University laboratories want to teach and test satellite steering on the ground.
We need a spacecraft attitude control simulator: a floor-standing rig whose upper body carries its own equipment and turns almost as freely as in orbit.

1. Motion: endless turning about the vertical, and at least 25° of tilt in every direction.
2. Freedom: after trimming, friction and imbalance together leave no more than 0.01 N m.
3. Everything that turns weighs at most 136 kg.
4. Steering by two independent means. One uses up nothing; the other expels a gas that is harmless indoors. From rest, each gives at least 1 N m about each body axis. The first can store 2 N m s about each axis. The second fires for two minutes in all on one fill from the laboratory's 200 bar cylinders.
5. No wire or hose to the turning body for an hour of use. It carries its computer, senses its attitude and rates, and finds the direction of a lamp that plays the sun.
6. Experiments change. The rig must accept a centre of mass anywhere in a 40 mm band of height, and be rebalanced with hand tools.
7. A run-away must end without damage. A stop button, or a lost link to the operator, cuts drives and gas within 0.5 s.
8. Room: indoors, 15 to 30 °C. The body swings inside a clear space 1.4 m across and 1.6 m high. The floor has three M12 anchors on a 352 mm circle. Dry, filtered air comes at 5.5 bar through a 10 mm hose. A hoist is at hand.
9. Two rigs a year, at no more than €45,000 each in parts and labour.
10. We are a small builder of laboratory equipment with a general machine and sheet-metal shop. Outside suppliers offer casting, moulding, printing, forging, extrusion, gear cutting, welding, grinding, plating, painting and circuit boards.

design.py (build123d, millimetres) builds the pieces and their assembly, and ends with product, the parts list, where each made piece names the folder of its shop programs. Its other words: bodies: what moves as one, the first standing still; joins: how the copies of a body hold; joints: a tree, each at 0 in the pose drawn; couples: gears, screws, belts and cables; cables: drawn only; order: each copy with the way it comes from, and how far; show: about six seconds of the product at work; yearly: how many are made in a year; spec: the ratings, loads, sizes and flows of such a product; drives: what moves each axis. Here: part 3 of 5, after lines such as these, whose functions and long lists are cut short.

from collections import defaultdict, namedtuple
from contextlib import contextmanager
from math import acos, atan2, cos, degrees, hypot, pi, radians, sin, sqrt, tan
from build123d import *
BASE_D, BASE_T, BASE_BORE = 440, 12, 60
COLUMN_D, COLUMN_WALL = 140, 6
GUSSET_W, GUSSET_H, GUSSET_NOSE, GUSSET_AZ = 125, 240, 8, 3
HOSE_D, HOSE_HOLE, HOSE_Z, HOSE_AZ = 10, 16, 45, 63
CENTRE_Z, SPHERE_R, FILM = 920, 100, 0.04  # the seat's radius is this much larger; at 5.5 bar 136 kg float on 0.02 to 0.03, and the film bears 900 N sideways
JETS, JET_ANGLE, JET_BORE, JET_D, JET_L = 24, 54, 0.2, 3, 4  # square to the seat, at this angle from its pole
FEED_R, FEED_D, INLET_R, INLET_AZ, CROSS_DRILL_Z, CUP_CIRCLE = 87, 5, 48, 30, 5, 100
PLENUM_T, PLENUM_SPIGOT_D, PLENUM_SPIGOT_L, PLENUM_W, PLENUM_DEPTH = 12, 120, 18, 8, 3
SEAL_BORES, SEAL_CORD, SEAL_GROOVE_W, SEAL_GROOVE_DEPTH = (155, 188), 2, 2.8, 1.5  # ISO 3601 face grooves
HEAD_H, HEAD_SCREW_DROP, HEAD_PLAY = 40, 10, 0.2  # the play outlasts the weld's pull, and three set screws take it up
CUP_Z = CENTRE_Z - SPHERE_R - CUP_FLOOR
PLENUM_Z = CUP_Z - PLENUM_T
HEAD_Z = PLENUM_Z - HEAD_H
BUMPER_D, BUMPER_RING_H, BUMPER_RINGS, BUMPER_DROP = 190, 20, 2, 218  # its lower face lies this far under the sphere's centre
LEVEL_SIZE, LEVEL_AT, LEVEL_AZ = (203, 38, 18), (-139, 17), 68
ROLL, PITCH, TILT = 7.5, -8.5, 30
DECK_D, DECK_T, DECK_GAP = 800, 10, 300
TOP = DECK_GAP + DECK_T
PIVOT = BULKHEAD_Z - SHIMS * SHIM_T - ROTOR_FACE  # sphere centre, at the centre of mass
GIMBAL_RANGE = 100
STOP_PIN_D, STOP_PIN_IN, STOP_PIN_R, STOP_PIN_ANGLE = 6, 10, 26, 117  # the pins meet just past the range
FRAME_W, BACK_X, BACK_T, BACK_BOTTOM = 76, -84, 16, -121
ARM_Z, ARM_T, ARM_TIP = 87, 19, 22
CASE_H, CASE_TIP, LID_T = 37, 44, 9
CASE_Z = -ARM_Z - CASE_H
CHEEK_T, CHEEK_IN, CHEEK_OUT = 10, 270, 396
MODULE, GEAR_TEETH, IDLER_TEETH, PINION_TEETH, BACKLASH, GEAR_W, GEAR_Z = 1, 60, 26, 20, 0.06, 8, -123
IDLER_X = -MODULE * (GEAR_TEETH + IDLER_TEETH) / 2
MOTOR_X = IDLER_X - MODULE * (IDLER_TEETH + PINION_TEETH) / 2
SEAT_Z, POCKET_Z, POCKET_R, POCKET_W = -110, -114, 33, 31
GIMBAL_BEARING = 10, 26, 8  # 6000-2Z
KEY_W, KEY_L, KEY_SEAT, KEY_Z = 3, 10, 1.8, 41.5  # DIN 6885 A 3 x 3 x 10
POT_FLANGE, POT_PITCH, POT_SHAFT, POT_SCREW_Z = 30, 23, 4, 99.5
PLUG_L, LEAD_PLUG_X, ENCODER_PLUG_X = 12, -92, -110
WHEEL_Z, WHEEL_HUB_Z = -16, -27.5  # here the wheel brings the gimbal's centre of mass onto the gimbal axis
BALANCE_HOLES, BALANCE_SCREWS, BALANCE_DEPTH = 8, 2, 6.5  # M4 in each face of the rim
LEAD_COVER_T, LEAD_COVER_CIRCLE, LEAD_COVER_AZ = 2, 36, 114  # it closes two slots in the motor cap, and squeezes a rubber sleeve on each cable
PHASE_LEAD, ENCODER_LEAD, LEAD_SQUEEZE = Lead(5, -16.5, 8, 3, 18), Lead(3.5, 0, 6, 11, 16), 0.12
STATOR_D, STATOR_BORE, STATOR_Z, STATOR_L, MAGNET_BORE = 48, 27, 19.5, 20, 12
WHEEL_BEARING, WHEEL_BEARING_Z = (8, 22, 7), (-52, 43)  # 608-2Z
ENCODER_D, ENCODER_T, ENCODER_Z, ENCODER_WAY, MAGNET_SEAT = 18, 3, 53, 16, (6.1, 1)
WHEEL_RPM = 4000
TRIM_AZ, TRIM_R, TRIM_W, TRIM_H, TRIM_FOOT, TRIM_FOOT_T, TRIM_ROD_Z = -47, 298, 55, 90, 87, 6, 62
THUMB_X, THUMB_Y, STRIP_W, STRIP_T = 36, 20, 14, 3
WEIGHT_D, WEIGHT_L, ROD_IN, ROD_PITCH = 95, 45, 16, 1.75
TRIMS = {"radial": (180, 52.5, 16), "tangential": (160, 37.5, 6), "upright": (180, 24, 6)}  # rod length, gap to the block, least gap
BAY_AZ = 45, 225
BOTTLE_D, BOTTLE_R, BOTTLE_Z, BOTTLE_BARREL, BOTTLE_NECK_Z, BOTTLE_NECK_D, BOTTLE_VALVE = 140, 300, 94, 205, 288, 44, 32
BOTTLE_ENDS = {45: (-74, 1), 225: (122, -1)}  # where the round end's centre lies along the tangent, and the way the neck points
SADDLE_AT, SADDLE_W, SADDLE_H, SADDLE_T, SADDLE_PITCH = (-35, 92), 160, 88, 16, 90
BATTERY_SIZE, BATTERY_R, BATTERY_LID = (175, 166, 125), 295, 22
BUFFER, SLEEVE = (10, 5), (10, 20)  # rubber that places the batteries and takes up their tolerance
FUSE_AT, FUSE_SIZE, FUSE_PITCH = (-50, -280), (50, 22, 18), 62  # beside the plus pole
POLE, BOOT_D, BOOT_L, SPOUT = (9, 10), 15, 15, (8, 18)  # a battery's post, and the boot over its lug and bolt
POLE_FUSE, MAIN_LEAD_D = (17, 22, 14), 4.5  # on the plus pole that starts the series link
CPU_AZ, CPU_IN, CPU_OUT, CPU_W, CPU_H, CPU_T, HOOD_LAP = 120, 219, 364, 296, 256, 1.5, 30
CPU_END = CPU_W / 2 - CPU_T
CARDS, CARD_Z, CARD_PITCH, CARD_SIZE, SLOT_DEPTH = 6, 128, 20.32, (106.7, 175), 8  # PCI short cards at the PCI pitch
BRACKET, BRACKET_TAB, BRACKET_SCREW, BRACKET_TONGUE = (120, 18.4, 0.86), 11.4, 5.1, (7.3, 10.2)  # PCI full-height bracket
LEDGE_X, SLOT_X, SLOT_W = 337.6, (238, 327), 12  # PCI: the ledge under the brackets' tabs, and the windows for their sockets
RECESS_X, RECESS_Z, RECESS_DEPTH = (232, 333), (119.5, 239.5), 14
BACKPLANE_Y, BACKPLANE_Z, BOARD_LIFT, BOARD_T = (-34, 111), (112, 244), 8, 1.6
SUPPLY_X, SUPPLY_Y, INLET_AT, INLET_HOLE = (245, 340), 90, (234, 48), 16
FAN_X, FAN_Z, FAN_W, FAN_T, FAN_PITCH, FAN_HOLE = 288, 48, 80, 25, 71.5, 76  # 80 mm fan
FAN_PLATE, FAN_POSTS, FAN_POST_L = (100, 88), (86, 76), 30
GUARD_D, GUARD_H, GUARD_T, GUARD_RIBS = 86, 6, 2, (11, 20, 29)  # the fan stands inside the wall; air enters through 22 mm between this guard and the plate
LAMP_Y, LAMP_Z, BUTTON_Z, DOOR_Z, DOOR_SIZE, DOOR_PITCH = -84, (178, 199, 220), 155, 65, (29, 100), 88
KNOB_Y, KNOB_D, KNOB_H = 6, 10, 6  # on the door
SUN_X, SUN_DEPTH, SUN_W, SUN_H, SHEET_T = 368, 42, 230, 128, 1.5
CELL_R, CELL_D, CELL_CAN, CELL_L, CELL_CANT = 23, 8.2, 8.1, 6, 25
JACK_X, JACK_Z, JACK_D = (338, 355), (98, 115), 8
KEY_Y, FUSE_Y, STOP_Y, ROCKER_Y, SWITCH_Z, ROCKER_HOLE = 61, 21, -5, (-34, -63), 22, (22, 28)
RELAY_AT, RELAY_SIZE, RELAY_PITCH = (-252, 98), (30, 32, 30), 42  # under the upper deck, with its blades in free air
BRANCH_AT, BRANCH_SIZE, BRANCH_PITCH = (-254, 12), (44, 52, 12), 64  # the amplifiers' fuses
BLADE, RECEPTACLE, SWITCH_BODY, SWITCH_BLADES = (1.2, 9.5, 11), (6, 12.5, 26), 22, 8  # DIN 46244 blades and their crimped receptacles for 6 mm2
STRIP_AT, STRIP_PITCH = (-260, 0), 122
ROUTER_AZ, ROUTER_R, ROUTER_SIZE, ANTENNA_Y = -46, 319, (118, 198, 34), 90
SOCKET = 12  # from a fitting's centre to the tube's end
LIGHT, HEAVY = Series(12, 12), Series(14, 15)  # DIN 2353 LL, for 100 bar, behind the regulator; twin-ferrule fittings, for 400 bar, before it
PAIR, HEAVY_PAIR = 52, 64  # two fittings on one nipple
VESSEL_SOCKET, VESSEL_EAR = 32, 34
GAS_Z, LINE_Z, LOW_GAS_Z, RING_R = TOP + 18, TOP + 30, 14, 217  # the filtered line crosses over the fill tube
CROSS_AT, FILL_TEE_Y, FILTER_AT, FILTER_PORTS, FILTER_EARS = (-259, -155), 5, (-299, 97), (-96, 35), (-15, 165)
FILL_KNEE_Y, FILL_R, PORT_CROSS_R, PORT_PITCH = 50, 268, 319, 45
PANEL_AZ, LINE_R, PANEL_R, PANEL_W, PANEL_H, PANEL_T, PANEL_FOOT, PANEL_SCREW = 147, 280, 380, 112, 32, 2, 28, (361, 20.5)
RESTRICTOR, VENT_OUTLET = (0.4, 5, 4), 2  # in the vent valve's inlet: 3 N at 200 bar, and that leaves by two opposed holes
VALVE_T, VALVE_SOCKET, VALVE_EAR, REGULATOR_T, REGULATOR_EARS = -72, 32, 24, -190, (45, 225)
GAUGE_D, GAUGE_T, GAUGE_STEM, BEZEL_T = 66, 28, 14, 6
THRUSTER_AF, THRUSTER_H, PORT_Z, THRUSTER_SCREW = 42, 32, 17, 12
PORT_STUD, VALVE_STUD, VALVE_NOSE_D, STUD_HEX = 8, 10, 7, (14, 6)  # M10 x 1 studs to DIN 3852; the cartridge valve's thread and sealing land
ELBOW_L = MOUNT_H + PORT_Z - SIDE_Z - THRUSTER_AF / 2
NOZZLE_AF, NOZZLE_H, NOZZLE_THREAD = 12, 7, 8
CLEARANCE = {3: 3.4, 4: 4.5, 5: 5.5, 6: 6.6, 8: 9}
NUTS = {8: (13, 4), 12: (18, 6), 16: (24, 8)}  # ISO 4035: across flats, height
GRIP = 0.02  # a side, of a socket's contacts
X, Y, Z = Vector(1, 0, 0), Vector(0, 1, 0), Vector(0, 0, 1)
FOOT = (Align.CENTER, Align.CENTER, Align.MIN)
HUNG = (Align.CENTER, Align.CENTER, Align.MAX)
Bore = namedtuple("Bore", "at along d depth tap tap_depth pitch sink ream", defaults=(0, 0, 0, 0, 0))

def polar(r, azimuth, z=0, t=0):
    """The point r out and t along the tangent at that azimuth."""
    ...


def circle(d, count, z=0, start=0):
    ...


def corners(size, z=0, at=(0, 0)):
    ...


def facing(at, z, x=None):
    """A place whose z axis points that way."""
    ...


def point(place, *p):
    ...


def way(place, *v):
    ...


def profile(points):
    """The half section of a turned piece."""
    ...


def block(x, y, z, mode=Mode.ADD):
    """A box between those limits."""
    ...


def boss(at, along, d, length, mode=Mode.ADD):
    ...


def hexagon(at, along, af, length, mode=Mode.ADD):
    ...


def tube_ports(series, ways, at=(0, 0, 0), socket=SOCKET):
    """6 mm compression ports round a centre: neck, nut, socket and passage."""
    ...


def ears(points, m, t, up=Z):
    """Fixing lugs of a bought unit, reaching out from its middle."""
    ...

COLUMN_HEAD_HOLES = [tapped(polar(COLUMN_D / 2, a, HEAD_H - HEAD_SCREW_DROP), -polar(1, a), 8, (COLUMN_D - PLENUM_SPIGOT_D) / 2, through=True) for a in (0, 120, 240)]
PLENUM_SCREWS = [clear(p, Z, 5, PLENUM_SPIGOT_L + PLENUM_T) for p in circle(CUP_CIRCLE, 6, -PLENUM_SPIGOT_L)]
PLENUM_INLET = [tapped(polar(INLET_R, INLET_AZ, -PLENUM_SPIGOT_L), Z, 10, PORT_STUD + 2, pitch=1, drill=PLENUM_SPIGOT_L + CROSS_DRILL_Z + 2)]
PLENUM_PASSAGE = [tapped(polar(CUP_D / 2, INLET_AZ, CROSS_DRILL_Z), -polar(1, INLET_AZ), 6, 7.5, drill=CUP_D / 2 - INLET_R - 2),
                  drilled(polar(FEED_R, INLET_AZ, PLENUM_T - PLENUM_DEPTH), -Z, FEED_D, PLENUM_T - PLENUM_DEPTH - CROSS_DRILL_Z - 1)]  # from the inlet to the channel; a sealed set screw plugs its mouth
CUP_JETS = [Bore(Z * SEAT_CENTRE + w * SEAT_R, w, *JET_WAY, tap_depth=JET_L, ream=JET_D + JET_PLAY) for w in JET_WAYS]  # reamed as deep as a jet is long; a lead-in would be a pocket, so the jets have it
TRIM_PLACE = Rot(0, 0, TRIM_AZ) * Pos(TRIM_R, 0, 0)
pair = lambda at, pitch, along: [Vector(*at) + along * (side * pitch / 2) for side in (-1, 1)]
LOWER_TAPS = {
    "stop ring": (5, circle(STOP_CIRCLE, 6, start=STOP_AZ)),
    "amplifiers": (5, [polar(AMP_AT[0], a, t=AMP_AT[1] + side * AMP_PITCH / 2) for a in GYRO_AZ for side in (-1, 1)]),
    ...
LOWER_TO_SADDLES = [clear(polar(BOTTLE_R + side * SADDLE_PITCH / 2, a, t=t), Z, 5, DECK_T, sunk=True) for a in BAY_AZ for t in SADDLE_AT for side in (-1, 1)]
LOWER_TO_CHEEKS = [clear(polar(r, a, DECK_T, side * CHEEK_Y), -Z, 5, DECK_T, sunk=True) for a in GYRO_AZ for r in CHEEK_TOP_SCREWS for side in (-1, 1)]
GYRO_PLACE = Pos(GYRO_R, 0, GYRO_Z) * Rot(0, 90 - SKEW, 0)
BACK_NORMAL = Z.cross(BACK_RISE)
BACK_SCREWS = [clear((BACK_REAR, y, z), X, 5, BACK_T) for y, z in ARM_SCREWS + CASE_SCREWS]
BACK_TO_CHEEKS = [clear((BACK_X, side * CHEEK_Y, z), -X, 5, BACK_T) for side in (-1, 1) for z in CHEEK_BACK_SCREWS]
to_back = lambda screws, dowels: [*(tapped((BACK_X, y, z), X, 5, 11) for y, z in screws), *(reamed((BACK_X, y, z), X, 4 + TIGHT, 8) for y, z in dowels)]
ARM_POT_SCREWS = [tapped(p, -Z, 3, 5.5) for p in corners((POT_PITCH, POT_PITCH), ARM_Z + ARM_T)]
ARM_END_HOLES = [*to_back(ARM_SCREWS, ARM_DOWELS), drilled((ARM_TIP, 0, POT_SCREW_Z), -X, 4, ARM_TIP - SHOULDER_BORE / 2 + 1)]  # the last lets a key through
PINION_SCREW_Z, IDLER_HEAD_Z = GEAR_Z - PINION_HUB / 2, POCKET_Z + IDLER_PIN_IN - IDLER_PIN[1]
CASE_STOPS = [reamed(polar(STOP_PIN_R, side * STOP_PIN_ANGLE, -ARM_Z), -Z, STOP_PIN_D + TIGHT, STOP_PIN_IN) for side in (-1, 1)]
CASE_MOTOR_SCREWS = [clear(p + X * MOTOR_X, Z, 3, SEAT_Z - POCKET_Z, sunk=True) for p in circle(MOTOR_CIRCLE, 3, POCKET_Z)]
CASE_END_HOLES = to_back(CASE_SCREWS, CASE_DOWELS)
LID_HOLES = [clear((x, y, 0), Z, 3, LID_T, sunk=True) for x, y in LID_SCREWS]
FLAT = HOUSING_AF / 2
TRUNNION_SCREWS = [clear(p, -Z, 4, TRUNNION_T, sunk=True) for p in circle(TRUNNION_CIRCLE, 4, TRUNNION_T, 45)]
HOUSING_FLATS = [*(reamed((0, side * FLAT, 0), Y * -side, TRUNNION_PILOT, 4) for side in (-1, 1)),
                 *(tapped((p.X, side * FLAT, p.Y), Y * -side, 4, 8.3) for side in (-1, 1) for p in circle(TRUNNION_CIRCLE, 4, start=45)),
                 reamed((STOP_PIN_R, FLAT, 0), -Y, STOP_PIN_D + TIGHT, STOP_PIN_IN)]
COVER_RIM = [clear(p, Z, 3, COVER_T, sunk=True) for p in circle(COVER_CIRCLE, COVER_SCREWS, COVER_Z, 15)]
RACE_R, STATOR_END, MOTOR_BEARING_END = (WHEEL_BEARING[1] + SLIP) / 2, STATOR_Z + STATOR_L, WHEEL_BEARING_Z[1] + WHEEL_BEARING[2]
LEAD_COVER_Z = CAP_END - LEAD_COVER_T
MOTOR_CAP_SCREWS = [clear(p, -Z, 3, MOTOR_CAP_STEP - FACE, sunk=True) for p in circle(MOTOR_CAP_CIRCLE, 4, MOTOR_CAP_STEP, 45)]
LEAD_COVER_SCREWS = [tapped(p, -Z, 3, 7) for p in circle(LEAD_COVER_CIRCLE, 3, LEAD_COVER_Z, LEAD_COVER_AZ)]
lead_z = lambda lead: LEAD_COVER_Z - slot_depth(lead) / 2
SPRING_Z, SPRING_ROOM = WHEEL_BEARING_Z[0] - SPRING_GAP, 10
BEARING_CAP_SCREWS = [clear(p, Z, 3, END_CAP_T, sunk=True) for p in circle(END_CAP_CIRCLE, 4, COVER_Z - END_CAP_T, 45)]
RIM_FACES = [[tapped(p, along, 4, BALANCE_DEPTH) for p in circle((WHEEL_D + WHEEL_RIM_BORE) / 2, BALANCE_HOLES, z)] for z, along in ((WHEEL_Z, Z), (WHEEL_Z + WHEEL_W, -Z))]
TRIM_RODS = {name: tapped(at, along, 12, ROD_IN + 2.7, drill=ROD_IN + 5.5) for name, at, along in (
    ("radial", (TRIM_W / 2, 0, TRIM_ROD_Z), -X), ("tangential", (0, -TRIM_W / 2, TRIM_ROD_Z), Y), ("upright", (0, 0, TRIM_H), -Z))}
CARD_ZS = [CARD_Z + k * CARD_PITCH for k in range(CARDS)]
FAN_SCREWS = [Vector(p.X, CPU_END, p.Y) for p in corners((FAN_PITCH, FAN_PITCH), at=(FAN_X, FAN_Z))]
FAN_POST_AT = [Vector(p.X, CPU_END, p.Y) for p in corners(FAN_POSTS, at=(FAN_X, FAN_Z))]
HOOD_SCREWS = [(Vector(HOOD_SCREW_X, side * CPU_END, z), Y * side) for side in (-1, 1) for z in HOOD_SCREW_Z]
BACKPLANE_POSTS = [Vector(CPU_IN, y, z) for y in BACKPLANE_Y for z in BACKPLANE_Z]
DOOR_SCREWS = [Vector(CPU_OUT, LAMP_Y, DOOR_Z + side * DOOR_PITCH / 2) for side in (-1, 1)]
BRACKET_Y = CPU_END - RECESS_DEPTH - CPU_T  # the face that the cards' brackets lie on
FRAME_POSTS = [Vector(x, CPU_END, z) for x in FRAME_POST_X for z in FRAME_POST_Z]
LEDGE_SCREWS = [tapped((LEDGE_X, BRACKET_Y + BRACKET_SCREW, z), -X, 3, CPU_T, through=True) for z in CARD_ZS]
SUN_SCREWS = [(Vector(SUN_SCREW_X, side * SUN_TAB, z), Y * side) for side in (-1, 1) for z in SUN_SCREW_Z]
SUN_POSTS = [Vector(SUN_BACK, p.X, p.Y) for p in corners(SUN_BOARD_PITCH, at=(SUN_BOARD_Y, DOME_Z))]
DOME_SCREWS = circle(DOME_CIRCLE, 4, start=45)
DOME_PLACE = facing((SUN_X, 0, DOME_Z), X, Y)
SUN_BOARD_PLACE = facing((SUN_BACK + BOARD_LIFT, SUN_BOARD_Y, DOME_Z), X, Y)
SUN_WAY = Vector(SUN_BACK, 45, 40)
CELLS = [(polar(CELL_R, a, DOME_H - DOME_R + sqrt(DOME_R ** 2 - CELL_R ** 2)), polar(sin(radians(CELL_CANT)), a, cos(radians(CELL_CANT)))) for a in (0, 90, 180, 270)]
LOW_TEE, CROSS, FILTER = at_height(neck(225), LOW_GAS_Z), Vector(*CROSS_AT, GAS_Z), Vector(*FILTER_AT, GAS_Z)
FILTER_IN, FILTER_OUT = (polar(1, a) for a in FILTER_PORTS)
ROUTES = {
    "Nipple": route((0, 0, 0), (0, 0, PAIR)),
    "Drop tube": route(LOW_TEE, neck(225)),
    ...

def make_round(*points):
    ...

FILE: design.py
def make_male_connector():
    with BuildPart() as part:
        boss((0, 0, 0), -Z, 10, PORT_STUD)
        hexagon((0, 0, 0), Z, *STUD_HEX)
        tube_ports(LIGHT, [Z])
        boss((0, 0, 0), -Z, 4, PORT_STUD, Mode.SUBTRACT)
    return part.part


def make_male_elbow():
    """It is turned to face its tube; then its lock nut holds it and closes the seal."""
    with BuildPart() as part:
        boss((0, 0, -PORT_STUD), Z, 10, PORT_STUD + ELBOW_L)
        with Locations((0, 0, ELBOW_L)):
            Box(LIGHT.af, LIGHT.af, LIGHT.af)
        tube_ports(LIGHT, [X], (0, 0, ELBOW_L))
        boss((0, 0, ELBOW_L), -Z, 4, ELBOW_L + PORT_STUD, Mode.SUBTRACT)
    return part.part


def make_elbow_lock_nut():
    """With its retaining ring."""
    with BuildPart() as part:
        boss((0, 0, 0), Z, STUD_HEX[0] + 0.5, 2)
        hexagon((0, 0, 2), Z, *STUD_HEX)
        boss((0, 0, 0), Z, 10, 2 + STUD_HEX[1], Mode.SUBTRACT)
    return part.part


def make_air_fitting():
    with BuildPart() as part:
        revolve(profile([(3.5, -PORT_STUD), (5, -PORT_STUD, 0.6), (5, 0), (8, 0), (8, 24, 1), (HOSE_D / 2, 24), (HOSE_D / 2, 8), (3.5, 8)]), Axis.Z)
        hexagon((0, 0, 0), Z, 17, 6)
        boss((0, 0, 0), Z, 7, 6, Mode.SUBTRACT)
    return part.part


def make_orifice():
    r = JET_D / 2
    return make_round((JET_BORE / 2, 0), (r, 0), (r, JET_L, 0.1), (0.6, JET_L), (0.6, 0.5), (JET_BORE / 2, 0.5))


def make_port_plug():
    with BuildPart() as part:
        revolve(profile([(0, -PORT_STUD), (5, -PORT_STUD, 0.6), (5, 0), (7.5, 0), (7.5, 5, 1.2), (0, 5)]), Axis.Z)
        hexagon((0, 0, 5), -Z, 5, 4, Mode.SUBTRACT)
    return part.part


def make_solenoid_valve():
    nose, r = THRUSTER_H - NOZZLE_THREAD - 1, VALVE_NOSE_D / 2 - 0.02
    with BuildPart() as part:
        revolve(profile([(0, -18), (10, -18, 1), (10, 0), (6, 0), (6, VALVE_STUD, 0.6), (r, VALVE_STUD), (r, nose, 0.4), (1.5, nose), (1.5, PORT_Z - 3), (0, PORT_Z - 3)]), Axis.Z)
        boss((-4, 0, PORT_Z - 1), X, 2.5, 8, Mode.SUBTRACT)
    return part.part


def make_transducer():
    return make_round((2, 0), (3, 0), (3, 22), (9, 22), (9, 30), (11, 30), (11, 72, 2), (4, 72), (4, 82), (0, 82), (0, 26), (2, 26))


GAUGE_FACE = GAUGE_STEM + GAUGE_T


def make_gauge():
    return make_round((0, GAUGE_STEM), (GAUGE_D / 2 - 2, GAUGE_STEM, 2), (GAUGE_D / 2 - 2, GAUGE_FACE - 4), (0, GAUGE_FACE - 4))


def make_gauge_bezel():
    r, back = GAUGE_D / 2, GAUGE_FACE - BEZEL_T
    return make_round((r - 2, back), (r, back), (r, GAUGE_FACE, 1), (r - 2.5, GAUGE_FACE), (r - 2.5, GAUGE_FACE - 4), (r - 2, GAUGE_FACE - 4))


def make_gauge_stem():
    with BuildPart() as part:
        hexagon((0, 0, 2), Z, 14, GAUGE_STEM - 2)
        tube_ports(HEAVY, [-Z], (0, 0, 8), 8)
    return part.part


def make_gauge_dial():
    with BuildPart() as part:
        Cylinder(GAUGE_D / 2 - 2.5, 1, align=FOOT)
        with BuildSketch(Plane.XY.offset(1)):
            with PolarLocations(GAUGE_D / 2 - 7, 11, -135, 270, endpoint=True):
                Rectangle(5, 0.8)
        extrude(amount=-0.4, mode=Mode.SUBTRACT)
    return part.part


def make_gauge_pointer():
    with BuildPart() as part:
        with BuildSketch():
            Circle(3)
            Polygon((-9, -1.8), (24, -0.4), (24, 0.4), (-9, 1.8), align=None)
        extrude(amount=1)
    return part.part


def make_filter():
    with BuildPart() as part:
        revolve(profile([(0, 0), (27, 0), (27, 58, 2), (0, 58)]), Axis.Z)
        hexagon((0, 0, 58), Z, 10, 5)
        ears([polar(VESSEL_EAR, a) for a in FILTER_EARS], 4, 3)
        tube_ports(HEAVY, [FILTER_IN], (0, 0, GAS_Z - TOP), VESSEL_SOCKET)
        tube_ports(HEAVY, [FILTER_OUT], (0, 0, LINE_Z - TOP), VESSEL_SOCKET)
        boss((0, 0, GAS_Z - TOP), Z, 4, LINE_Z - GAS_Z, Mode.SUBTRACT)
    return part.part


def make_regulator():
    with BuildPart() as part:
        revolve(profile([(0, 0), (25, 0), (25, 62), (18, 62), (18, 52), (0, 52)]), Axis.Z)
        ears([polar(VESSEL_EAR, a) for a in REGULATOR_EARS], 4, 3)
        tube_ports(HEAVY, [-Y, Y], (0, 0, LINE_Z - TOP), VESSEL_SOCKET)
        tube_ports(LIGHT, [-X], (0, 0, GAS_Z - TOP), VESSEL_SOCKET)
        boss((0, 0, GAS_Z - TOP), Z, 4, LINE_Z - GAS_Z, Mode.SUBTRACT)
    return part.part


def make_regulator_bonnet():
    with BuildPart() as part:
        revolve(profile([(0, -9), (18, -9), (18, 0), (29, 0), (29, 11, 1.5), (13, 11), (13, 33, 3), (4, 33), (4, 52), (6, 52), (6, 59, 1), (0, 59)]), Axis.Z)
        hexagon((0, 0, 33), Z, 13, 6)
        for p in circle(46, 6, 11):
            boss(p, Z, 7, 4)
    return part.part


def make_hand_valve():
    with BuildPart() as part:
        boss((0, 0, TOP - LINE_Z), Z, 30, LINE_Z - TOP + 15)
        boss((0, -20, 0), Y, 25, 40)
        ears([Vector(side * VALVE_EAR, 0, TOP - LINE_Z) for side in (-1, 1)], 4, 3)
        hexagon((0, 0, 15), Z, 22, 12)
        boss((0, 0, 27), Z, 8, 19)
        boss((0, -15, 44), Y, 7, 30)
        for side in (-1, 1):
            hexagon((0, side * 20, 0), Y * side, 27, 11)
        tube_ports(HEAVY, [-Y, Y], socket=VALVE_SOCKET)
    return part.part


PANEL_REAR = PANEL_R - (PORT_CROSS_R + HEAVY_PAIR - SOCKET - HEAVY.grip)


def make_panel_port(toggle):
    """A bulkhead fitting, M12 x 1: a quick coupling, or a vent valve with its toggle."""
    front = [(6.5, 0), (6.5, 6, 1), (3, 6), (4, 20, 1), (0, 20)] if toggle else [(9, 0), (9, 15, 1), (4.5, 15), (4.5, 5), (0, 5)]
    rear = HEAVY.grip - PANEL_REAR
    with BuildPart() as part:
        revolve(profile([(0, 2), (2, 2), (2, rear), (3, rear), (3, -PANEL_REAR), (5.5, -PANEL_REAR), (5.5, -11), (6, -11), (6, 0), *front]), Axis.Z)
        hexagon((0, 0, 0), Z, 17, 3)
        boss((0, 0, 0), Z, 4, 2, Mode.SUBTRACT)
        if toggle:  # the restrictor's seat, and the outlets behind the shut valve
            boss((0, 0, rear), Z, *RESTRICTOR[1:], Mode.SUBTRACT)
            boss((0, -7, 4.2), Y, VENT_OUTLET, 14, Mode.SUBTRACT)
    return part.part


def make_restrictor():
    bore, d, length = RESTRICTOR
    r = d / 2 + 0.005
    return make_round((1.5, 0), (r, 0), (r, length, 0.2), (bore / 2, length), (bore / 2, length - 1), (1.5, length - 2))


# ================================================================ bought electrics
BATTERY_POSTS = [Vector(9 - BATTERY_SIZE[0] / 2, side * (BATTERY_SIZE[1] / 2 - 11), 4 - BATTERY_SIZE[2]) for side in (-1, 1)]


def make_battery():
    a, b, h = BATTERY_SIZE
    with BuildPart() as part:
        with BuildSketch():
            RectangleRounded(a - 3, b - 3, 4)
        extrude(amount=BATTERY_LID - h)
    return part.part


def make_battery_lid():
    a, b, h = BATTERY_SIZE
    with BuildPart() as part:
        with BuildSketch(Plane.XY.offset(-h)):
            RectangleRounded(a, b, 4)
        extrude(amount=BATTERY_LID)
        for p in BATTERY_POSTS:
            with Locations((p.X - 1, p.Y * 1.02, -h)):
                Box(20, 26, 14, align=FOOT, mode=Mode.SUBTRACT)
            boss(p, Z, *POLE)
    return part.part


SPOUT_Z, POLE_FUSE_Z = 4, -POLE_FUSE[2] / 2  # from the post's free end, toward the battery


def make_terminal_boot(fuse=False):
    """It covers a post with its lug and bolt, or with the fuse that is bolted on it; the cable leaves along x."""
    (d, length), z = POLE, POLE_FUSE_Z if fuse else SPOUT_Z
    with BuildPart() as part:
        revolve(profile([(0, length - BOOT_L), (BOOT_D / 2, length - BOOT_L, 2), (BOOT_D / 2, length), (0, length)]), Axis.Z)
        if fuse:
            with BuildSketch():
                RectangleRounded(*POLE_FUSE[:2], 4, rotation=45)
            extrude(amount=-POLE_FUSE[2])
        boss((0, 0, z), X, *SPOUT)
        boss((0, 0, 0), Z, d - 2 * GRIP, length, Mode.SUBTRACT)
        boss((0, 0, z), X, MAIN_LEAD_D, SPOUT[1], Mode.SUBTRACT)
    return part.part


def make_battery_buffer():
    return make_round((0, -8), (2, -8, 0.4), (2, 0), (BUFFER[0] / 2, 0), (BUFFER[0] / 2, BUFFER[1], 1), (0, BUFFER[1]))


def make_instrument(size, pitch, along, up):
    """A sensor in its case, with two lugs and a socket."""
    with BuildPart() as part:
        with BuildSketch():
            RectangleRounded(*size[:2], 3)
        extrude(amount=size[2], dir=up)
        ears(pair((0, 0), pitch, along), 4, 3, up)
        side = along.cross(Z) * -1
        boss(side * (size[0] / 2 if side.X else size[1] / 2) + up * size[2] * 0.6, side, 14, 5)
    return part.part


def make_battery_fuse():
    with BuildPart() as part:
        with BuildSketch():
            RectangleRounded(*FUSE_SIZE[:2], 3)
        extrude(amount=-FUSE_SIZE[2])
        ears(pair((0, 0), FUSE_PITCH, X), 4, 3, -Z)
    return part.part


def make_branch_fuses():
    a, b, h = BRANCH_SIZE
    with BuildPart() as part:
        with BuildSketch():
            RectangleRounded(a, b, 3)
        extrude(amount=-h)
        block((3 - a / 2, a / 2 - 12), (3 - b / 2, b / 2 - 15), (-h - 18, -h))  # clip-on cover of the fuses
        boss((0, b / 2 - 7, -h), -Z, 5, 8)  # inlet stud
        with Locations((a / 2 - 5, -6, -h)), GridLocations(1, 9, 1, 4):  # outlet screws
            Cylinder(3, 3, align=HUNG)
        ears(pair((0, 0), BRANCH_PITCH, Y), 4, 3, -Z)
    return part.part


def make_terminal_strip():
    with BuildPart() as part:
        Box(16, STRIP_PITCH - 10, 14, align=FOOT)
        with Locations((0, 0, 7)), GridLocations(1, 9.2, 1, 12):
            Box(16, 7, 7, align=FOOT, mode=Mode.SUBTRACT)
        with Locations((0, 0, 7)), GridLocations(1, 9.2, 1, 12):
            Cylinder(2.8, 3, align=FOOT)
        ears(pair((0, 0), STRIP_PITCH, Y), 4, 3)
    return part.part


def router_window(grow=0):
    a, b, h = ROUTER_SIZE
    with BuildSketch(Plane.YZ.offset(a / 2)) as sketch:
        with Locations((0, h / 2 - 1)):
            RectangleRounded(b - 24 + grow, h - 16 + grow, 3)
    return sketch.sketch


def make_router():
    a, b, h = ROUTER_SIZE
    with BuildPart() as part:
        with BuildSketch(Plane.XY.offset(2)):
            RectangleRounded(a, b, 8)
        extrude(amount=h + 2)
        with BuildSketch(Plane.XZ):  # crowned top
            with BuildLine():
                Polyline((-a / 2 - 1, h - 3), (-a / 2 - 1, 2 * h), (a / 2 + 1, 2 * h), (a / 2 + 1, h - 5))
                ThreePointArc((a / 2 + 1, h - 5), (0, h + 2), (-a / 2 - 1, h - 3))
            make_face()
        extrude(amount=b, both=True, mode=Mode.SUBTRACT)
        with BuildSketch(Plane.XY.offset(5)):  # seam between the shells
            Rectangle(a + 2, b + 2)
            RectangleRounded(a - 1.2, b - 1.2, 7.4, mode=Mode.SUBTRACT)
        extrude(amount=0.8, mode=Mode.SUBTRACT)
        extrude(router_window(), -1.5, mode=Mode.SUBTRACT)
        for y in range(-54, 55, 18):  # network and supply sockets
            block((-a, 8 - a / 2), (y - 6, y + 6), (9, 19), Mode.SUBTRACT)
        for z in (9, 14, 19):  # vents
            for side in (-1, 1):
                with Locations((0, side * b / 2, z)):
                    Box(a - 34, 2, 1.5, mode=Mode.SUBTRACT)
        for p in corners((a - 34, b - 44)):  # pads of hook-and-loop tape
            boss(p, Z, 22, 2)
    return part.part


def make_router_window():
    with BuildPart() as part:
        extrude(router_window(-0.4), -1.5)
    return part.part


def make_antenna():
    with BuildPart() as part:
        boss((0, 0, 0), -X, 9, 13)
        with Locations(Pos(-13, 0, 0) * Rot(0, -9, 0)):
            Sphere(5.5)
            Cone(4.5, 2.5, 86, align=FOOT)
    return part.part


CARD_PLANE, CARD_WALL, BACKPLANE_X = -6, CPU_END - CPU_T, CPU_IN + BOARD_LIFT
CARD_FOOT, CARD_REAR, PLUG_Y = BACKPLANE_X + 5, BRACKET_Y - CARD_SIZE[1], BRACKET_Y + CPU_T
FINGERS = BRACKET_Y - 126, BRACKET_Y - 41  # 32-bit PCI edge connector
CARD_INLET_X = 262  # a card's own supply socket


def make_backplane():
    top = CARD_FOOT + SLOT_DEPTH
    with BuildPart() as part:
        block((BACKPLANE_X, BACKPLANE_X + BOARD_T), (BACKPLANE_Y[0] - 8, BACKPLANE_Y[1] + 8), (BACKPLANE_Z[0] - 8, BACKPLANE_Z[1] + 6))
        for z in CARD_ZS:
            block((BACKPLANE_X, top), (FINGERS[0] - 5, FINGERS[1] + 5), (z + CARD_PLANE - 4, z + CARD_PLANE + 4))
            block((CARD_FOOT, top), FINGERS, (z + CARD_PLANE - BOARD_T / 2 + GRIP, z + CARD_PLANE + BOARD_T / 2 - GRIP), Mode.SUBTRACT)
        for p in BACKPLANE_POSTS:
            boss(p + X * BOARD_LIFT, X, CLEARANCE[3], BOARD_T, Mode.SUBTRACT)
    return part.part

def make_card(sockets, sink, inlet=False, jacks=()):
    """A PCI card: the tab of its bracket is screwed on the frame's ledge, and the tongue stands in a slot of the chassis."""
    (length, width, t), plane = BRACKET, (CARD_PLANE - BOARD_T / 2, CARD_PLANE + BOARD_T / 2)
    tip, strip = LEDGE_X - length, (BRACKET_Y - t, BRACKET_Y)
    with BuildPart() as part:
        block((CARD_FOOT + SLOT_DEPTH + 1, CARD_FOOT + CARD_SIZE[0]), (CARD_REAR, BRACKET_Y - t), plane)
        block((CARD_FOOT, CARD_FOOT + SLOT_DEPTH + 1), FINGERS, plane)
        block((tip + BRACKET_TONGUE[0], LEDGE_X + t), strip, (-width / 2, width / 2))
        block((tip, LEDGE_X), strip, (-BRACKET_TONGUE[1] / 2, BRACKET_TONGUE[1] / 2))
        block((LEDGE_X, LEDGE_X + t), (BRACKET_Y, BRACKET_Y + BRACKET_TAB), (-width / 2, width / 2))
        boss((LEDGE_X, BRACKET_Y + BRACKET_SCREW, 0), X, CLEARANCE[3] + 0.6, t, Mode.SUBTRACT)
        for x in sockets:
            block(x, (BRACKET_Y - 12, PLUG_Y + 4), (-5.5, 5))
        for x in jacks:
            boss((x, BRACKET_Y, 0), Y, 10, 3)
            boss((x, BRACKET_Y, 0), Y, 7, 3, Mode.SUBTRACT)
        block((262, 312), (6, 56), (CARD_PLANE, CARD_PLANE + sink))
        block((280, 322), (-32, -12), (CARD_PLANE, CARD_PLANE + 4))
        if inlet:
            block((CARD_INLET_X - 10, CARD_INLET_X + 10), (CARD_REAR, CARD_REAR + 12), (CARD_PLANE, CARD_PLANE + 8))
    return part.part


IO_SOCKET, NETWORK_SOCKET, VIDEO_SOCKET, KEYBOARD_X = (248, 306), (262, 278), (293, 317), (248, 286)


def make_card_plug():
    with BuildPart() as part:
        with BuildSketch(Plane.XY.offset(-7.5)):
            Polygon((IO_SOCKET[0] - 2, 1), (IO_SOCKET[1] + 2, 1), (IO_SOCKET[1] + 2, 18), (287, 36), (267, 36), (IO_SOCKET[0] - 2, 18), align=None)
        extrude(amount=15)
        block(IO_SOCKET, (0, 4), (GRIP - 5.5, 5 - GRIP), Mode.SUBTRACT)
    return part.part


def make_network_plug():
    a, b = NETWORK_SOCKET
    with BuildPart() as part:
        with BuildSketch(Plane.XY.offset(-7)):
            Polygon((a - 1.5, 1), (b + 1.5, 1), (b + 1.5, 18), (b - 4, 30), (a + 4, 30), (a - 1.5, 18), align=None)
        extrude(amount=13.5)
        block(NETWORK_SOCKET, (0, 4), (GRIP - 5.5, 5 - GRIP), Mode.SUBTRACT)
    return part.part


def make_computer_supply():
    with BuildPart() as part:
        block((SUPPLY_X[0] - 12, SUPPLY_X[1] + 10), (20 - SUPPLY_Y, SUPPLY_Y - 20), (0, 70))
        block((SUPPLY_X[0] - 12, SUPPLY_X[1] + 10), (-SUPPLY_Y - 8, SUPPLY_Y + 8), (0, 2))
        for x in SUPPLY_X:
            for side in (-1, 1):
                boss((x, side * SUPPLY_Y, 0), Z, CLEARANCE[4], 2, Mode.SUBTRACT)
    return part.part


def make_fan():
    with BuildPart() as part:
        with BuildSketch():
            RectangleRounded(FAN_W, FAN_W, 4)
            Circle(FAN_HOLE / 2, mode=Mode.SUBTRACT)
            with GridLocations(FAN_PITCH, FAN_PITCH, 2, 2):
                Circle(CLEARANCE[4] / 2, mode=Mode.SUBTRACT)
        extrude(amount=FAN_T)
        boss((0, 0, 1), Z, 32, FAN_T - 3)
        with Locations((0, 0, 2)), PolarLocations(0, 2, 45, 180):
            Box(FAN_HOLE + 2, 4, 2)
        with Locations((0, 0, FAN_T / 2 + 1)), PolarLocations(25, 7):
            Box(22, 18, 1.2, rotation=(40, 0, 0))
    return part.part


def make_fan_guard():
    with BuildPart() as part:
        with BuildSketch():
            for r in GUARD_RIBS[::-1]:
                Circle(r + 1)
                Circle(r - 1, mode=Mode.SUBTRACT)
            with PolarLocations(0, 2, 45, 180):  # spokes
                Rectangle(GUARD_D - 2, 2)
            with PolarLocations((GUARD_D + FAN_PITCH * sqrt(2)) / 4 + 1, 4, 45):  # lugs
                SlotOverall(FAN_PITCH / sqrt(2) - GUARD_D / 2 + 6.5, 8.5)
            with GridLocations(FAN_PITCH, FAN_PITCH, 2, 2):
                Circle(CLEARANCE[4] / 2, mode=Mode.SUBTRACT)
        extrude(amount=GUARD_T)
        revolve(profile([(FAN_HOLE / 2, 0), (GUARD_D / 2, 0), (GUARD_D / 2, GUARD_H, 1), (FAN_HOLE / 2 + 1, GUARD_H, 1)]), Axis.Z)
    return part.part


def make_panel_part(m, length, *front, tag=None, pitch=None):
    """A switch, holder or jack on a threaded bush, with two tags behind it."""
    with BuildPart() as part:
        revolve(profile([(0, -length), (m / 2 - 0.5, -length), (m / 2 - 0.5, -m / 2 - 3), (m / 2, -m / 2 - 3), (m / 2, 0), *front]), Axis.Z)
        with Locations((0, 0, -length)), GridLocations(pitch or m / 2.5, 1, 2, 1):
            Box(*(tag or (0.8, m / 3, 4)), align=HUNG)
    return part.part


def make_main_switch():
    with BuildPart() as part:
        add(make_panel_part(16, SWITCH_BODY, (13, 0), (13, 5, 1), (0, 5), tag=BLADE, pitch=SWITCH_BLADES))
        with Locations(Pos(0, 0, 5) * Rot(0, 0, 30)):
            Box(6, 24, 9, align=FOOT)
    return part.part


def make_blade_receptacle():
    with BuildPart() as part:
        Box(*RECEPTACLE, align=FOOT)
        Box(BLADE[0] - 2 * GRIP, BLADE[1] + 0.2, BLADE[2] + 0.5, align=FOOT, mode=Mode.SUBTRACT)
    return part.part


def make_rocker():
    a, b = ROCKER_HOLE
    with BuildPart() as part:
        Box(a - 0.2, b - 0.2, 18, align=HUNG)
        Box(a + 3, b + 3, 2, align=FOOT)
        with BuildSketch(Plane.YZ):
            Polygon((-11, 1), (11, 1), (11, 7), (0, 3.5), (-11, 3), align=None)
        extrude(amount=8.5, both=True)
        with BuildSketch(Plane.YZ):  # snap barbs
            Polygon((-b / 2 - 0.5, -SHEET_T - 0.05), (1 - b / 2, -9), (b / 2 - 1, -9), (b / 2 + 0.5, -SHEET_T - 0.05), align=None)
        extrude(amount=3, both=True)
    return part.part


RELAY_BLADES, RELAY_COIL = (pair((0, y, -RELAY_SIZE[2]), 18, X) for y in (-8, 9))


def make_contactor():
    with BuildPart() as part:
        Box(*RELAY_SIZE, align=HUNG)
        ears(pair((0, 0), RELAY_PITCH, X), 4, 3, -Z)
        with Locations(RELAY_BLADES):
            Box(*BLADE, align=HUNG)
        with Locations(RELAY_COIL):
            Box(6.3, 0.8, 8, align=HUNG)
    return part.part


# ================================================================ how it goes together
# Screws of the gyros, the stop ring and the bulkhead, and the nozzles, go in with medium thread-locking compound, and the gears with grease; neither is drawn
# The gas line is built on the deck, unit by unit, each screwed down as it is placed; the nuts stay finger-tight until all stand, and are swaged last
SPOOL = Pos(0, 0, CENTRE_Z) * Rot(ROLL, PITCH, 0) * Pos(0, 0, -PIVOT)
PLACES, BODIES, JOINS, ORDER, JOINTS, COUPLES, DRIVES = defaultdict(list), defaultdict(list), [], [], [], [], []
BENCH = [ORDER]
SCREW_NAMES = {"ISO4762": "Cap screw", "ISO7380": "Button screw", "ISO10642": "Countersunk screw", "ISO4026": "Set screw"}
CAP, BUTTON, SUNK, SET = SCREW_NAMES
SCREWS = {}
listed = lambda v: [round(c, 6) + 0.0 for c in v]


def copy_of(name, place, body):
    PLACES[name].append(place)
    BODIES[body].append(f"{name}-{len(PLACES[name])}")
    return BODIES[body][-1]


def moves(place, path):
    """The way out of a piece's place, given in its own axes."""
    path = [way(place, v) for v in path]
    return {"path": [listed(v) for v in path]} if len(path) > 1 else {"from": listed(path[0].normalized()), "travel": round(path[0].length, 1)}


def put(name, place, *path, body="spool", join=None, along=(), **how):
    """One step of the assembly; along: further parts (name, place, body) of the same bought unit."""
    copies = [copy_of(name, place, body), *(copy_of(*more) for more in along)]
    BENCH[-1].append({"put": copies, **(moves(place, path) if path else {}), **how})
    if join:
        JOINS.append([copies[0], *join])
    return copies if along else copies[0]


def put_all(name, places, out, body="spool", join=None):
    """Copies that don't touch; those that come from the same side share a step."""
    steps = {}
    for place in places:
        copy, move = copy_of(name, place, body), moves(place, [out])
        steps.setdefault(tuple(round(c, 3) for c in move["from"]), {"put": [], **move})["put"].append(copy)
        if join:
            JOINS.append([copy, *join])
    BENCH[-1] += steps.values()
    return [copy for step in steps.values() for copy in step["put"]]


def screws(standard, m, length, place, seats, body="spool", lift=0):
    """Screws in those holes, or at those points with the way that their heads face."""
    name = f"{SCREW_NAMES[standard]} M{m}x{length}"
    SCREWS[name] = standard, m, length
    seats = [(s.at, -s.along) if isinstance(s, Bore) else s for s in seats]
    return put_all(name, [place * facing(Vector(p) + w * lift, w) for p, w in seats], Z * (length + 8), body)


@contextmanager
def aside(name, place, *path):
    """A group that is built on the bench and then fitted as one."""
    BENCH.append([])
    yield
    steps = BENCH.pop()
    BENCH[-1] += [{"group": name, "steps": steps}, {"put": ["@" + name], **moves(place, path)}]


def hinge(name, on, place, **more):
    JOINTS.append({"name": name, "type": "hinge", "on": on, "moves": name, "at": listed(place.position), "axis": listed(way(place, Z)), **more})


def bearing(name, place, out, seat_body, shaft_body):
    return put(f"{name} outer ring", place, out, body=seat_body, along=[(f"{name} inner ring", place, shaft_body)])


def build_pedestal():
    on, up = {"body": "pedestal"}, Z * 150
    base = put("Base disc", Location(), **on)
    column = put("Column", Pos(0, 0, BASE_T) * Rot(0, 0, HOSE_AZ), up, **on, join=(base, "weld"))  # MIG fillet welds throughout
    for k in range(3):
        gusset = put("Gusset", Rot(0, 0, GUSSET_AZ + 120 * k) * Pos(COLUMN_D / 2, BASE_T / 2, BASE_T) * Rot(90, 0, 0), X * 200, **on, join=(base, "weld"))
        JOINS.append([gusset, column, "weld"])
    put("Column head", Pos(0, 0, HEAD_Z), up, **on, join=(column, "weld"))
    put("Hose bush", facing(polar(COLUMN_D / 2, HOSE_AZ, HOSE_Z), polar(1, HOSE_AZ)), Z * 40, **on, join=(column, "snap"))
    foam = [put("Stop buffer", Pos(0, 0, CENTRE_Z - BUMPER_DROP + k * BUMPER_RING_H), up, **on, join=(column, "glue")) for k in range(BUMPER_RINGS)]
    put("Stop sleeve", Pos(0, 0, CENTRE_Z - BUMPER_DROP), up, **on, join=(foam[-1], "rests"))
    turn = Rot(0, 0, HOSE_AZ + 180 - INLET_AZ)
    plenum, cup = Pos(0, 0, PLENUM_Z) * turn, Pos(0, 0, CUP_Z) * turn
    with aside("air bearing", Location(), up):
        cup_copy = put("Bearing cup", cup, **on)
        put_all("Orifice", [cup * facing(h.at, h.along) for h in CUP_JETS], Z * -70, "pedestal", (cup_copy, "glue"))  # stopped with wax until the seat is lapped
        with aside("plenum", Location(), -up):
            put("Plenum plate", plenum, **on)
            for name in ("Inner O-ring", "Outer O-ring"):
                put(name, plenum * Pos(0, 0, PLENUM_T - SEAL_GROOVE_DEPTH / 2), Z * 20, **on)
            put("Air fitting", plenum * facing(PLENUM_INLET[0].at, -Z), Z * 40, **on)
            screws(SET, 6, 6, plenum, PLENUM_PASSAGE[:1], "pedestal")
        screws(CAP, 5, 40, plenum, PLENUM_SCREWS, "pedestal")
    screws(SET, 8, 10, Pos(0, 0, HEAD_Z), COLUMN_HEAD_HOLES, "pedestal", lift=PLENUM_SPIGOT_D / 2 - HEAD_PLAY + 10 - COLUMN_D / 2)
    level = Pos(*LEVEL_AT, BASE_T) * Rot(0, 0, LEVEL_AZ)
    put("Level", level, Z * 60, **on, join=(base, "rests"), along=[("Level vial", level * Pos(x, 0, 0), "pedestal") for x in (-52, 0, 52)])
    return point(plenum, PLENUM_INLET[0].at - Z * 8)


def build_gimbal(n, frame):
    spin, gimbal, wheel = frame * Rot(-90, 0, 0), f"gimbal {n}", f"wheel {n}"
    housing = put("Wheel housing", spin, body=gimbal)
    put("Stop pin", spin * facing(HOUSING_FLATS[-1].at - Y * STOP_PIN_IN, Y), Z * 30, body=gimbal, join=(housing, "press"))
    with aside(f"motor {n}", spin, Z * 80):
        cap = put("Motor cap", spin, body=gimbal)
        stator = put("Wheel stator", spin * Pos(0, 0, STATOR_Z), Z * -60, body=gimbal, join=(cap, "glue"))
        put("Wheel encoder", spin * Pos(0, 0, ENCODER_Z), Z * 20, body=gimbal, join=(cap, "glue"))
        for name, lead in (("Phase grommet", PHASE_LEAD), ("Encoder grommet", ENCODER_LEAD)):
            put(name, spin * facing((lead.x, lead.start, lead_z(lead)), Y, Z), X * 20, body=gimbal)
        put("Lead cover", spin * Pos(0, 0, LEAD_COVER_Z), Z * 20, body=gimbal)
        screws(BUTTON, 3, 8, spin, LEAD_COVER_SCREWS, gimbal, lift=LEAD_COVER_T)
    screws(SUNK, 3, 30, spin, MOTOR_CAP_SCREWS, gimbal)
    with aside(f"rotor {n}", spin, Z * -130):
        shaft = put("Wheel shaft", spin, body=wheel)
        flywheel = put("Flywheel", spin, Z * -80, body=wheel, join=(shaft, "press"))
        put("Wheel nut", spin * facing((0, 0, WHEEL_HUB_Z), -Z), Z * 40, body=wheel)
        rotor = put("Wheel rotor", spin * Pos(0, 0, STATOR_Z), Z * 60, body=wheel, join=(shaft, "glue"))
        for z in WHEEL_BEARING_Z:
            JOINS.append([bearing("Wheel bearing", spin * Pos(0, 0, z), Z * z, gimbal, wheel)[1], shaft, "press"])
        put("Encoder magnet", spin * Pos(0, 0, MOTOR_BEARING_END), Z * 20, body=wheel, join=(shaft, "glue"))
        # The whole rotor is now balanced on its own bearings, in two planes, to ISO 21940 G1 (2.4 g mm a plane), by the places and lengths of these screws; they are drawn opposite each other
        for screw in screws(SET, 4, 5, spin, [h for face in RIM_FACES for h in face[::BALANCE_HOLES // BALANCE_SCREWS]], wheel):
            JOINS.append([screw, flywheel, "glue"])  # thread-locking compound
    put("Wheel cover", spin, Z * -70, body=gimbal)
    screws(SUNK, 3, 10, spin, COVER_RIM, gimbal)
    with aside(f"end cap {n}", spin, Z * -60):
        put("Bearing cap", spin, body=gimbal)
        put("Preload spring", spin * Pos(0, 0, SPRING_Z), Z * 50, body=gimbal)
    screws(SUNK, 3, 10, spin, BEARING_CAP_SCREWS, gimbal)
    for name, place in (("Upper trunnion", frame * Pos(0, 0, FLAT)), ("Lower trunnion", frame * facing((0, 0, -FLAT), -Z, X))):
        put(name, place, Z * 30, body=gimbal)
        screws(SUNK, 4, 12, place, TRUNNION_SCREWS, gimbal)
    hinge(gimbal, "spool", frame, range=[-GIMBAL_RANGE, GIMBAL_RANGE])
    hinge(wheel, gimbal, spin)
    DRIVES.append({"joint": wheel, "by": [stator, rotor], "rated": 0.25, "peak": 0.45, "speed": WHEEL_RPM * 6, "brake": False})


def build_gyro(n, azimuth):
    side, gimbal, idler, pinion = SPOOL * Rot(0, 0, azimuth), f"gimbal {n}", f"idler {n}", f"pinion {n}"
    frame = side * GYRO_PLACE
    dowels = lambda bores, into, name="Dowel 4x16": put_all(name, [frame * facing(h.at + h.along * (h.depth - 0.5), -h.along) for h in bores], Z * 30, join=(into, "press"))
    with aside(f"gyro {n}", side, Z * -60, X * 250):
        case = put("Gear case", frame)
        dowels(CASE_STOPS, case, "Stop pin")
        dowels(CASE_END_HOLES[2:4], case)
        lower = bearing("Gimbal bearing", frame * Pos(0, 0, SEAT_Z), Z * 60, "spool", gimbal)
        drive = frame * Pos(MOTOR_X, 0, SEAT_Z)
        motor = put("Gimbal motor", drive, Z * 70, along=[("Gimbal motor shaft", drive, pinion)])
        screws(SUNK, 3, 8, frame, CASE_MOTOR_SCREWS)
        with aside(gimbal, frame, Z * 90):
            build_gimbal(n, frame)
        key = frame * facing((GIMBAL_BEARING[0] / 2 - KEY_SEAT, 0, -FLAT - KEY_Z), X, Z)
        put("Gear key", key, Z * 2.5, X * -40, body=gimbal)
        gear = put("Gimbal gear", frame * Pos(0, 0, GEAR_Z), Z * -40, body=gimbal)
        put("Gear washer", frame * Pos(0, 0, GEAR_Z - 1), Z * -30, body=gimbal)
        screws(BUTTON, 4, 8, frame, [(Z * (GEAR_Z - 1), -Z)], gimbal)
        small = put("Pinion", frame * Pos(MOTOR_X, 0, GEAR_Z), Z * -40, body=pinion)
        screws(SET, 3, 5, frame, [((MOTOR_X - 7.5, 0, PINION_SCREW_Z), -X)], pinion)
        middle = put("Idler", frame * Pos(IDLER_X, 0, GEAR_Z) * Rot(0, 0, 180 / IDLER_TEETH), Z * -40, body=idler)
        put("Idler pin", frame * facing((IDLER_X, 0, IDLER_HEAD_Z), -Z), Z * 40)
        put("Gear case lid", frame * Pos(0, 0, CASE_Z - LID_T), Z * -20)
        screws(SUNK, 3, 16, frame * Pos(0, 0, CASE_Z - LID_T), LID_HOLES)
        with aside(f"arm {n}", frame, Z * 50):
            arm = put("Gyro arm", frame)
            dowels(ARM_END_HOLES[2:4], arm)
            upper = bearing("Gimbal bearing", frame * Pos(0, 0, ARM_Z), Z * -30, "spool", gimbal)
        JOINS.extend([[upper[0], arm, "press"], [lower[0], case, "press"]])
        with aside(f"bracket {n}", frame, X * -60):
            back = put("Back plate", frame)
            cheeks = [put("Gyro cheek", side * Pos(0, y, 0) * Rot(90, 0, 0), BACK_NORMAL * 40) for y in (FRAME_W / 2, CHEEK_T - FRAME_W / 2)]
            screws(CAP, 5, 25, frame, BACK_TO_CHEEKS)
        screws(CAP, 5, 25, frame, BACK_SCREWS)
        top = frame * Pos(0, 0, ARM_Z + ARM_T)
        put("Potentiometer", top, Z * 40, along=[("Potentiometer shaft", top, gimbal)])
        screws(BUTTON, 3, 8, frame, ARM_POT_SCREWS, lift=4)
        screws(SET, 3, 3, frame, [((POT_SHAFT / 2 + 2.99, 0, POT_SCREW_Z), X)], gimbal)
        put("Lead plug", top * Pos(-42, 0, 0), Z * 20, join=(arm, "glue"))
        for name, x, host in (("Lead plug", LEAD_PLUG_X, back), ("Encoder plug", ENCODER_PLUG_X, cheeks[0])):
            put(name, frame * facing((x, FRAME_W / 2, 2), Y, Z), Z * 20, join=(host, "glue"))
    screws(SUNK, 5, 20, SPOOL * Pos(0, 0, -DECK_T), LOWER_TO_CHEEKS[4 * n - 4:4 * n])
    hinge(idler, "spool", frame * Pos(IDLER_X, 0, GEAR_Z))
    hinge(pinion, "spool", drive)
    COUPLES.extend([{"follows": idler, "drive": gimbal, "ratio": -GEAR_TEETH / IDLER_TEETH, "between": [middle, gear]},
                    {"follows": pinion, "drive": idler, "ratio": -IDLER_TEETH / PINION_TEETH, "between": [small, middle]}])
    DRIVES.append({"joint": gimbal, "by": motor, "rated": 1.5, "peak": 3, "speed": 25, "brake": False})


def deck_screws(standard, length, taps, key, z, up):
    m, points = taps[key]
    screws(standard, m, length, SPOOL, [(p + Z * z, up) for p in points])


def ties(name, deck, r, z, up, azimuths, t=0, turn=0):
    """Every loom is tied down, so that no mass shifts when the spool tilts; the ties are drawn shut"""
    put_all(name, [SPOOL * facing(polar(r, a, z, t), up, polar(1, a + turn)) for a in azimuths], Z * 60, join=(deck, "glue"))


def build_trim():
    place = SPOOL * TRIM_PLACE
    put("Trim block", place, Z * 60)
    put("Clamp strip", place * Pos(THUMB_X, 0, TRIM_FOOT_T), X * 40)
    for name, x, z in (("Red thumb screw", THUMB_X, TRIM_FOOT_T + STRIP_T), ("Black thumb screw", -THUMB_X, TRIM_FOOT_T)):
        put_all(name, [place * Pos(x, side * THUMB_Y, z) for side in (-1, 1)], Z * 25)
    turns = lambda travel: round(360 * travel / ROD_PITCH)
    for name, (length, gap, least) in TRIMS.items():
        rod, body, lock = place * facing(TRIM_RODS[name].at, -TRIM_RODS[name].along), f"{name} trim", f"{name} lock"
        outward = length - ROD_IN - gap - WEIGHT_L - NUTS[12][1]
        put(f"Trim rod {length}", rod * Pos(0, 0, length - ROD_IN), Z * 40)
        put("Lock nut M12", rod, Z * (length - ROD_IN + 0.5))
        weight = put("Trim weight", rod * Pos(0, 0, gap), Z * (length - ROD_IN - gap + 0.5), body=body)
        nut = put("Lock nut M12", rod * Pos(0, 0, gap + WEIGHT_L - 0.02), Z * (outward + 12), body=lock)
        screw = {"type": "screw", "on": "spool", "at": listed(rod.position), "axis": listed(way(rod, Z)), "pitch": ROD_PITCH, "holds_by": [nut, weight]}
        JOINTS.append({"name": lock, "moves": lock, **screw, "range": [0, turns(outward + NUTS[12][1] + 1)], "comes_out": True})
        JOINTS.append({"name": body, "moves": body, **screw, "range": [turns(least - gap), turns(outward)], "after": {lock: turns(outward)}})


def lay(name, place, joined_to, backwards=False, clear_by=Z * 120, series=HEAVY):
    """A tube goes into the fitting at its start, or at its end; gives its copy, its free end and the way that this points."""
    r = [point(place, p) for p in ROUTES[name]]
    a, b, c, d = (r[-1], r[-2], r[1], r[0]) if backwards else (r[0], r[1], r[-2], r[-1])
    at = SPOOL * place * Pos(ROUTES[name][0])
    copy = put(name, at, **moves(SPOOL, [(b - a).normalized() * (series.grip + 1), clear_by]), join=(joined_to, "crimp"))
    return copy, d, (d - c).normalized()


def fit(name, place, laid, along=()):
    """A fitting slides over a tube's free end and is swaged on it."""
    copies = put(name, SPOOL * place, **moves(SPOOL, [laid[2] * (HEAVY.grip + 1), Z * 120]), join=(laid[0], "crimp"), along=along)
    return copies[0] if along else copies


def build_bottles():
    saddles = {}
    for a in BAY_AZ:
        for t, out in zip(SADDLE_AT, (-1, 1)):
            saddles[a, t] = SPOOL * facing(polar(BOTTLE_R, a, 0, t - out * SADDLE_T / 2), polar(out, a + 90), polar(-out, a))
            saddles[a, t] = saddles[a, t], put("Saddle", saddles[a, t], Y * 60), out
    screws(SUNK, 5, 25, SPOOL * Pos(0, 0, -DECK_T), LOWER_TO_SADDLES)
    link = put("Link tube", SPOOL * Pos(ROUTES["Link tube"][0]), Z * 320)
    tee = fit("Heavy tee", facing(LOW_TEE, -X, Z), (link, None, -Y))
    ends = {45: link, 225: lay("Drop tube", Location(), tee)[0]}
    for a in BAY_AZ:
        at = SPOOL * facing(polar(BOTTLE_R, a, BOTTLE_Z, BOTTLE_ENDS[a][0]), polar(BOTTLE_ENDS[a][1], a + 90), -Z)
        with aside(f"bottle at {a}", SPOOL, Z * 320):
            bottle = put("Bottle", at)
            put("Bottle valve", at * Pos(0, 0, BOTTLE_NECK_Z), Z * 40, join=(ends[a], "crimp"))
        for t in SADDLE_AT:
            place, saddle, out = saddles[a, t]
            band = put("Band clamp", place * Pos(0, 0, 1.5 * SADDLE_T) * Rot(0, 90 + 90 * out, 0), in_place="opened", join=(bottle, "clamp"))
            JOINS.append([band, saddle, "clamp"])
    return tee


def posts(place, seats, host, name="Standoff M3x8"):
    put_all(name, [place * facing(p, w) for p, w in seats], Z * -40, join=(host, "press"))


def clinch(m, place, seats, host):
    put_all(f"Clinch nut M{m}", [place * facing(p, w) for p, w in seats], Z * 12, join=(host, "press"))


def panel_part(name, nut, place, t, behind=30):
    put(name, place, Z * 45)
    put(nut, place * facing((0, 0, -t), -Z), Z * behind)


def build_computer():
    cpu = SPOOL * Rot(0, 0, CPU_AZ)
    with aside("computer chassis", cpu, X * 200):
        chassis = put("Computer chassis", cpu)
        clinch(3, cpu, [(p - w * CPU_T, -w) for p, w in HOOD_SCREWS], chassis)
        posts(cpu, [(p, X) for p in BACKPLANE_POSTS], chassis)
        posts(cpu, [(p - Y * CPU_T, Y) for p in FAN_POST_AT], chassis, "Standoff M3x30")
        posts(cpu, [(p, -Y) for p in FRAME_POSTS], chassis, "Standoff M3x14")
        put("Card frame", cpu, Y * -RECESS_DEPTH, X * 150)
        screws(BUTTON, 3, 6, cpu, [(p, -Y) for p in FRAME_POSTS], lift=RECESS_DEPTH + CPU_T)
        put("Small grommet", cpu * facing((INLET_AT[0], CARD_WALL, INLET_AT[1]), Y), Z * 20, join=(chassis, "snap"))
        put("Fan", cpu * facing((FAN_X, CARD_WALL - FAN_T, FAN_Z), Y, X), Z * -5, X * 150)
        put("Fan guard", cpu * facing((FAN_X, CPU_END, FAN_Z), Y, X), Z * 50)
        screws(BUTTON, 4, 35, cpu, [(p, Y) for p in FAN_SCREWS], lift=GUARD_T)
        put_all("Locking nut M4", [cpu * facing(p - Y * (CPU_T + FAN_T), -Y, X) for p in FAN_SCREWS], Z * 15)
        put("Fan plate", cpu * facing((FAN_X, CARD_WALL + FAN_POST_L, FAN_Z), Y, X), Z * 20)
        screws(BUTTON, 3, 6, cpu, [(p, Y) for p in FAN_POST_AT], lift=FAN_POST_L)
    put("Computer supply", cpu * Pos(0, 0, CPU_T), X * 160)
    deck_screws(CAP, 12, LOWER_TAPS, "computer", CPU_T + 2, Z)
    backplane = put("Backplane", cpu, X * 170)
    screws(BUTTON, 3, 6, cpu, [(p, X) for p in BACKPLANE_POSTS], lift=BOARD_LIFT + BOARD_T)
    kinds = "Interface card", "Interface card", "Sensor card", "Interface card", "Processor card", "Processor card"
    cards = [put(kind, cpu * Pos(0, 0, z), X * (SLOT_DEPTH + 1), Y * -8, X * 150, join=(backplane, "press")) for kind, z in zip(kinds, CARD_ZS)]
    screws(BUTTON, 3, 6, cpu, LEDGE_SCREWS, lift=BRACKET[2])
    for name, k in (("Card plug", 0), ("Card plug", 1), ("Card plug", 2), ("Network plug", 4)):
        put(name, cpu * Pos(0, PLUG_Y, CARD_ZS[k]), Y * 30, join=(cards[k], "press"))
    with aside("computer hood", cpu, X * 170):
        hood = put("Computer hood", cpu)
        clinch(3, cpu, [(p - X * CPU_T, -X) for p in DOOR_SCREWS], hood)
        put_all("Lamp", [cpu * facing((CPU_OUT - CPU_T - 1, LAMP_Y, z), X) for z in LAMP_Z], Z * -25, join=(hood, "glue"))
        panel_part("Reset button", "Panel nut M8", cpu * facing((CPU_OUT, LAMP_Y, BUTTON_Z), X), CPU_T)
        door = cpu * facing((CPU_OUT, LAMP_Y, DOOR_Z), X, Y)
        with aside("drive door", door, Z * 20):
            clinch(3, door, [((KNOB_Y, 0, 0), -Z)], put("Drive door", door))
            put("Door knob", door * Pos(KNOB_Y, 0, CPU_T), Z * 15)
        screws(BUTTON, 3, 6, cpu, [(p, X) for p in DOOR_SCREWS], lift=CPU_T)
    screws(BUTTON, 3, 6, cpu, HOOD_SCREWS, lift=CPU_T)


def build_sun_sensor():
    with aside("sun sensor", SPOOL, Z * 200):
        base = put("Sun sensor base", SPOOL)
        clinch(3, SPOOL, [(p - w * SHEET_T, -w) for p, w in SUN_SCREWS], base)
        put("Grommet", SPOOL * facing(SUN_WAY, X), Z * 30, join=(base, "snap"))
        posts(SPOOL, [(p, X) for p in SUN_POSTS], base)
        put("Sun sensor board", SPOOL * SUN_BOARD_PLACE, Z * 50)
        screws(BUTTON, 3, 6, SPOOL, [(p, X) for p in SUN_POSTS], lift=BOARD_LIFT + BOARD_T)
        with aside("sun sensor front", SPOOL, X * 70):
            put("Sun sensor cover", SPOOL)
            for x in JACK_X:
                for z in JACK_Z:
                    panel_part("Test jack", "Panel nut M8", SPOOL * facing((x, -SUN_W / 2, z), -Y), SHEET_T)
            with aside("dome", SPOOL, X * 40):
                dome = put("Sensor dome", SPOOL * DOME_PLACE)
                put_all("Photocell", [SPOOL * DOME_PLACE * facing(p - w * (CELL_L + 0.8), w) for p, w in CELLS], Z * 20, join=(dome, "glue"))
            screws(BUTTON, 4, 8, SPOOL * DOME_PLACE, [(p, -Z) for p in DOME_SCREWS], lift=SHEET_T)
        screws(BUTTON, 3, 6, SPOOL, SUN_SCREWS, lift=SHEET_T)
    deck_screws(BUTTON, 10, LOWER_TAPS, "sun sensor", SHEET_T, Z)


FUSED_POLE = BAY_AZ[0], 1
pole = lambda a, side: Rot(0, 0, a) * Pos(BATTERY_R, 0, DECK_GAP) * Pos(BATTERY_POSTS[side > 0]) * Rot(0, 0, 135 * side)  # side 1 is plus
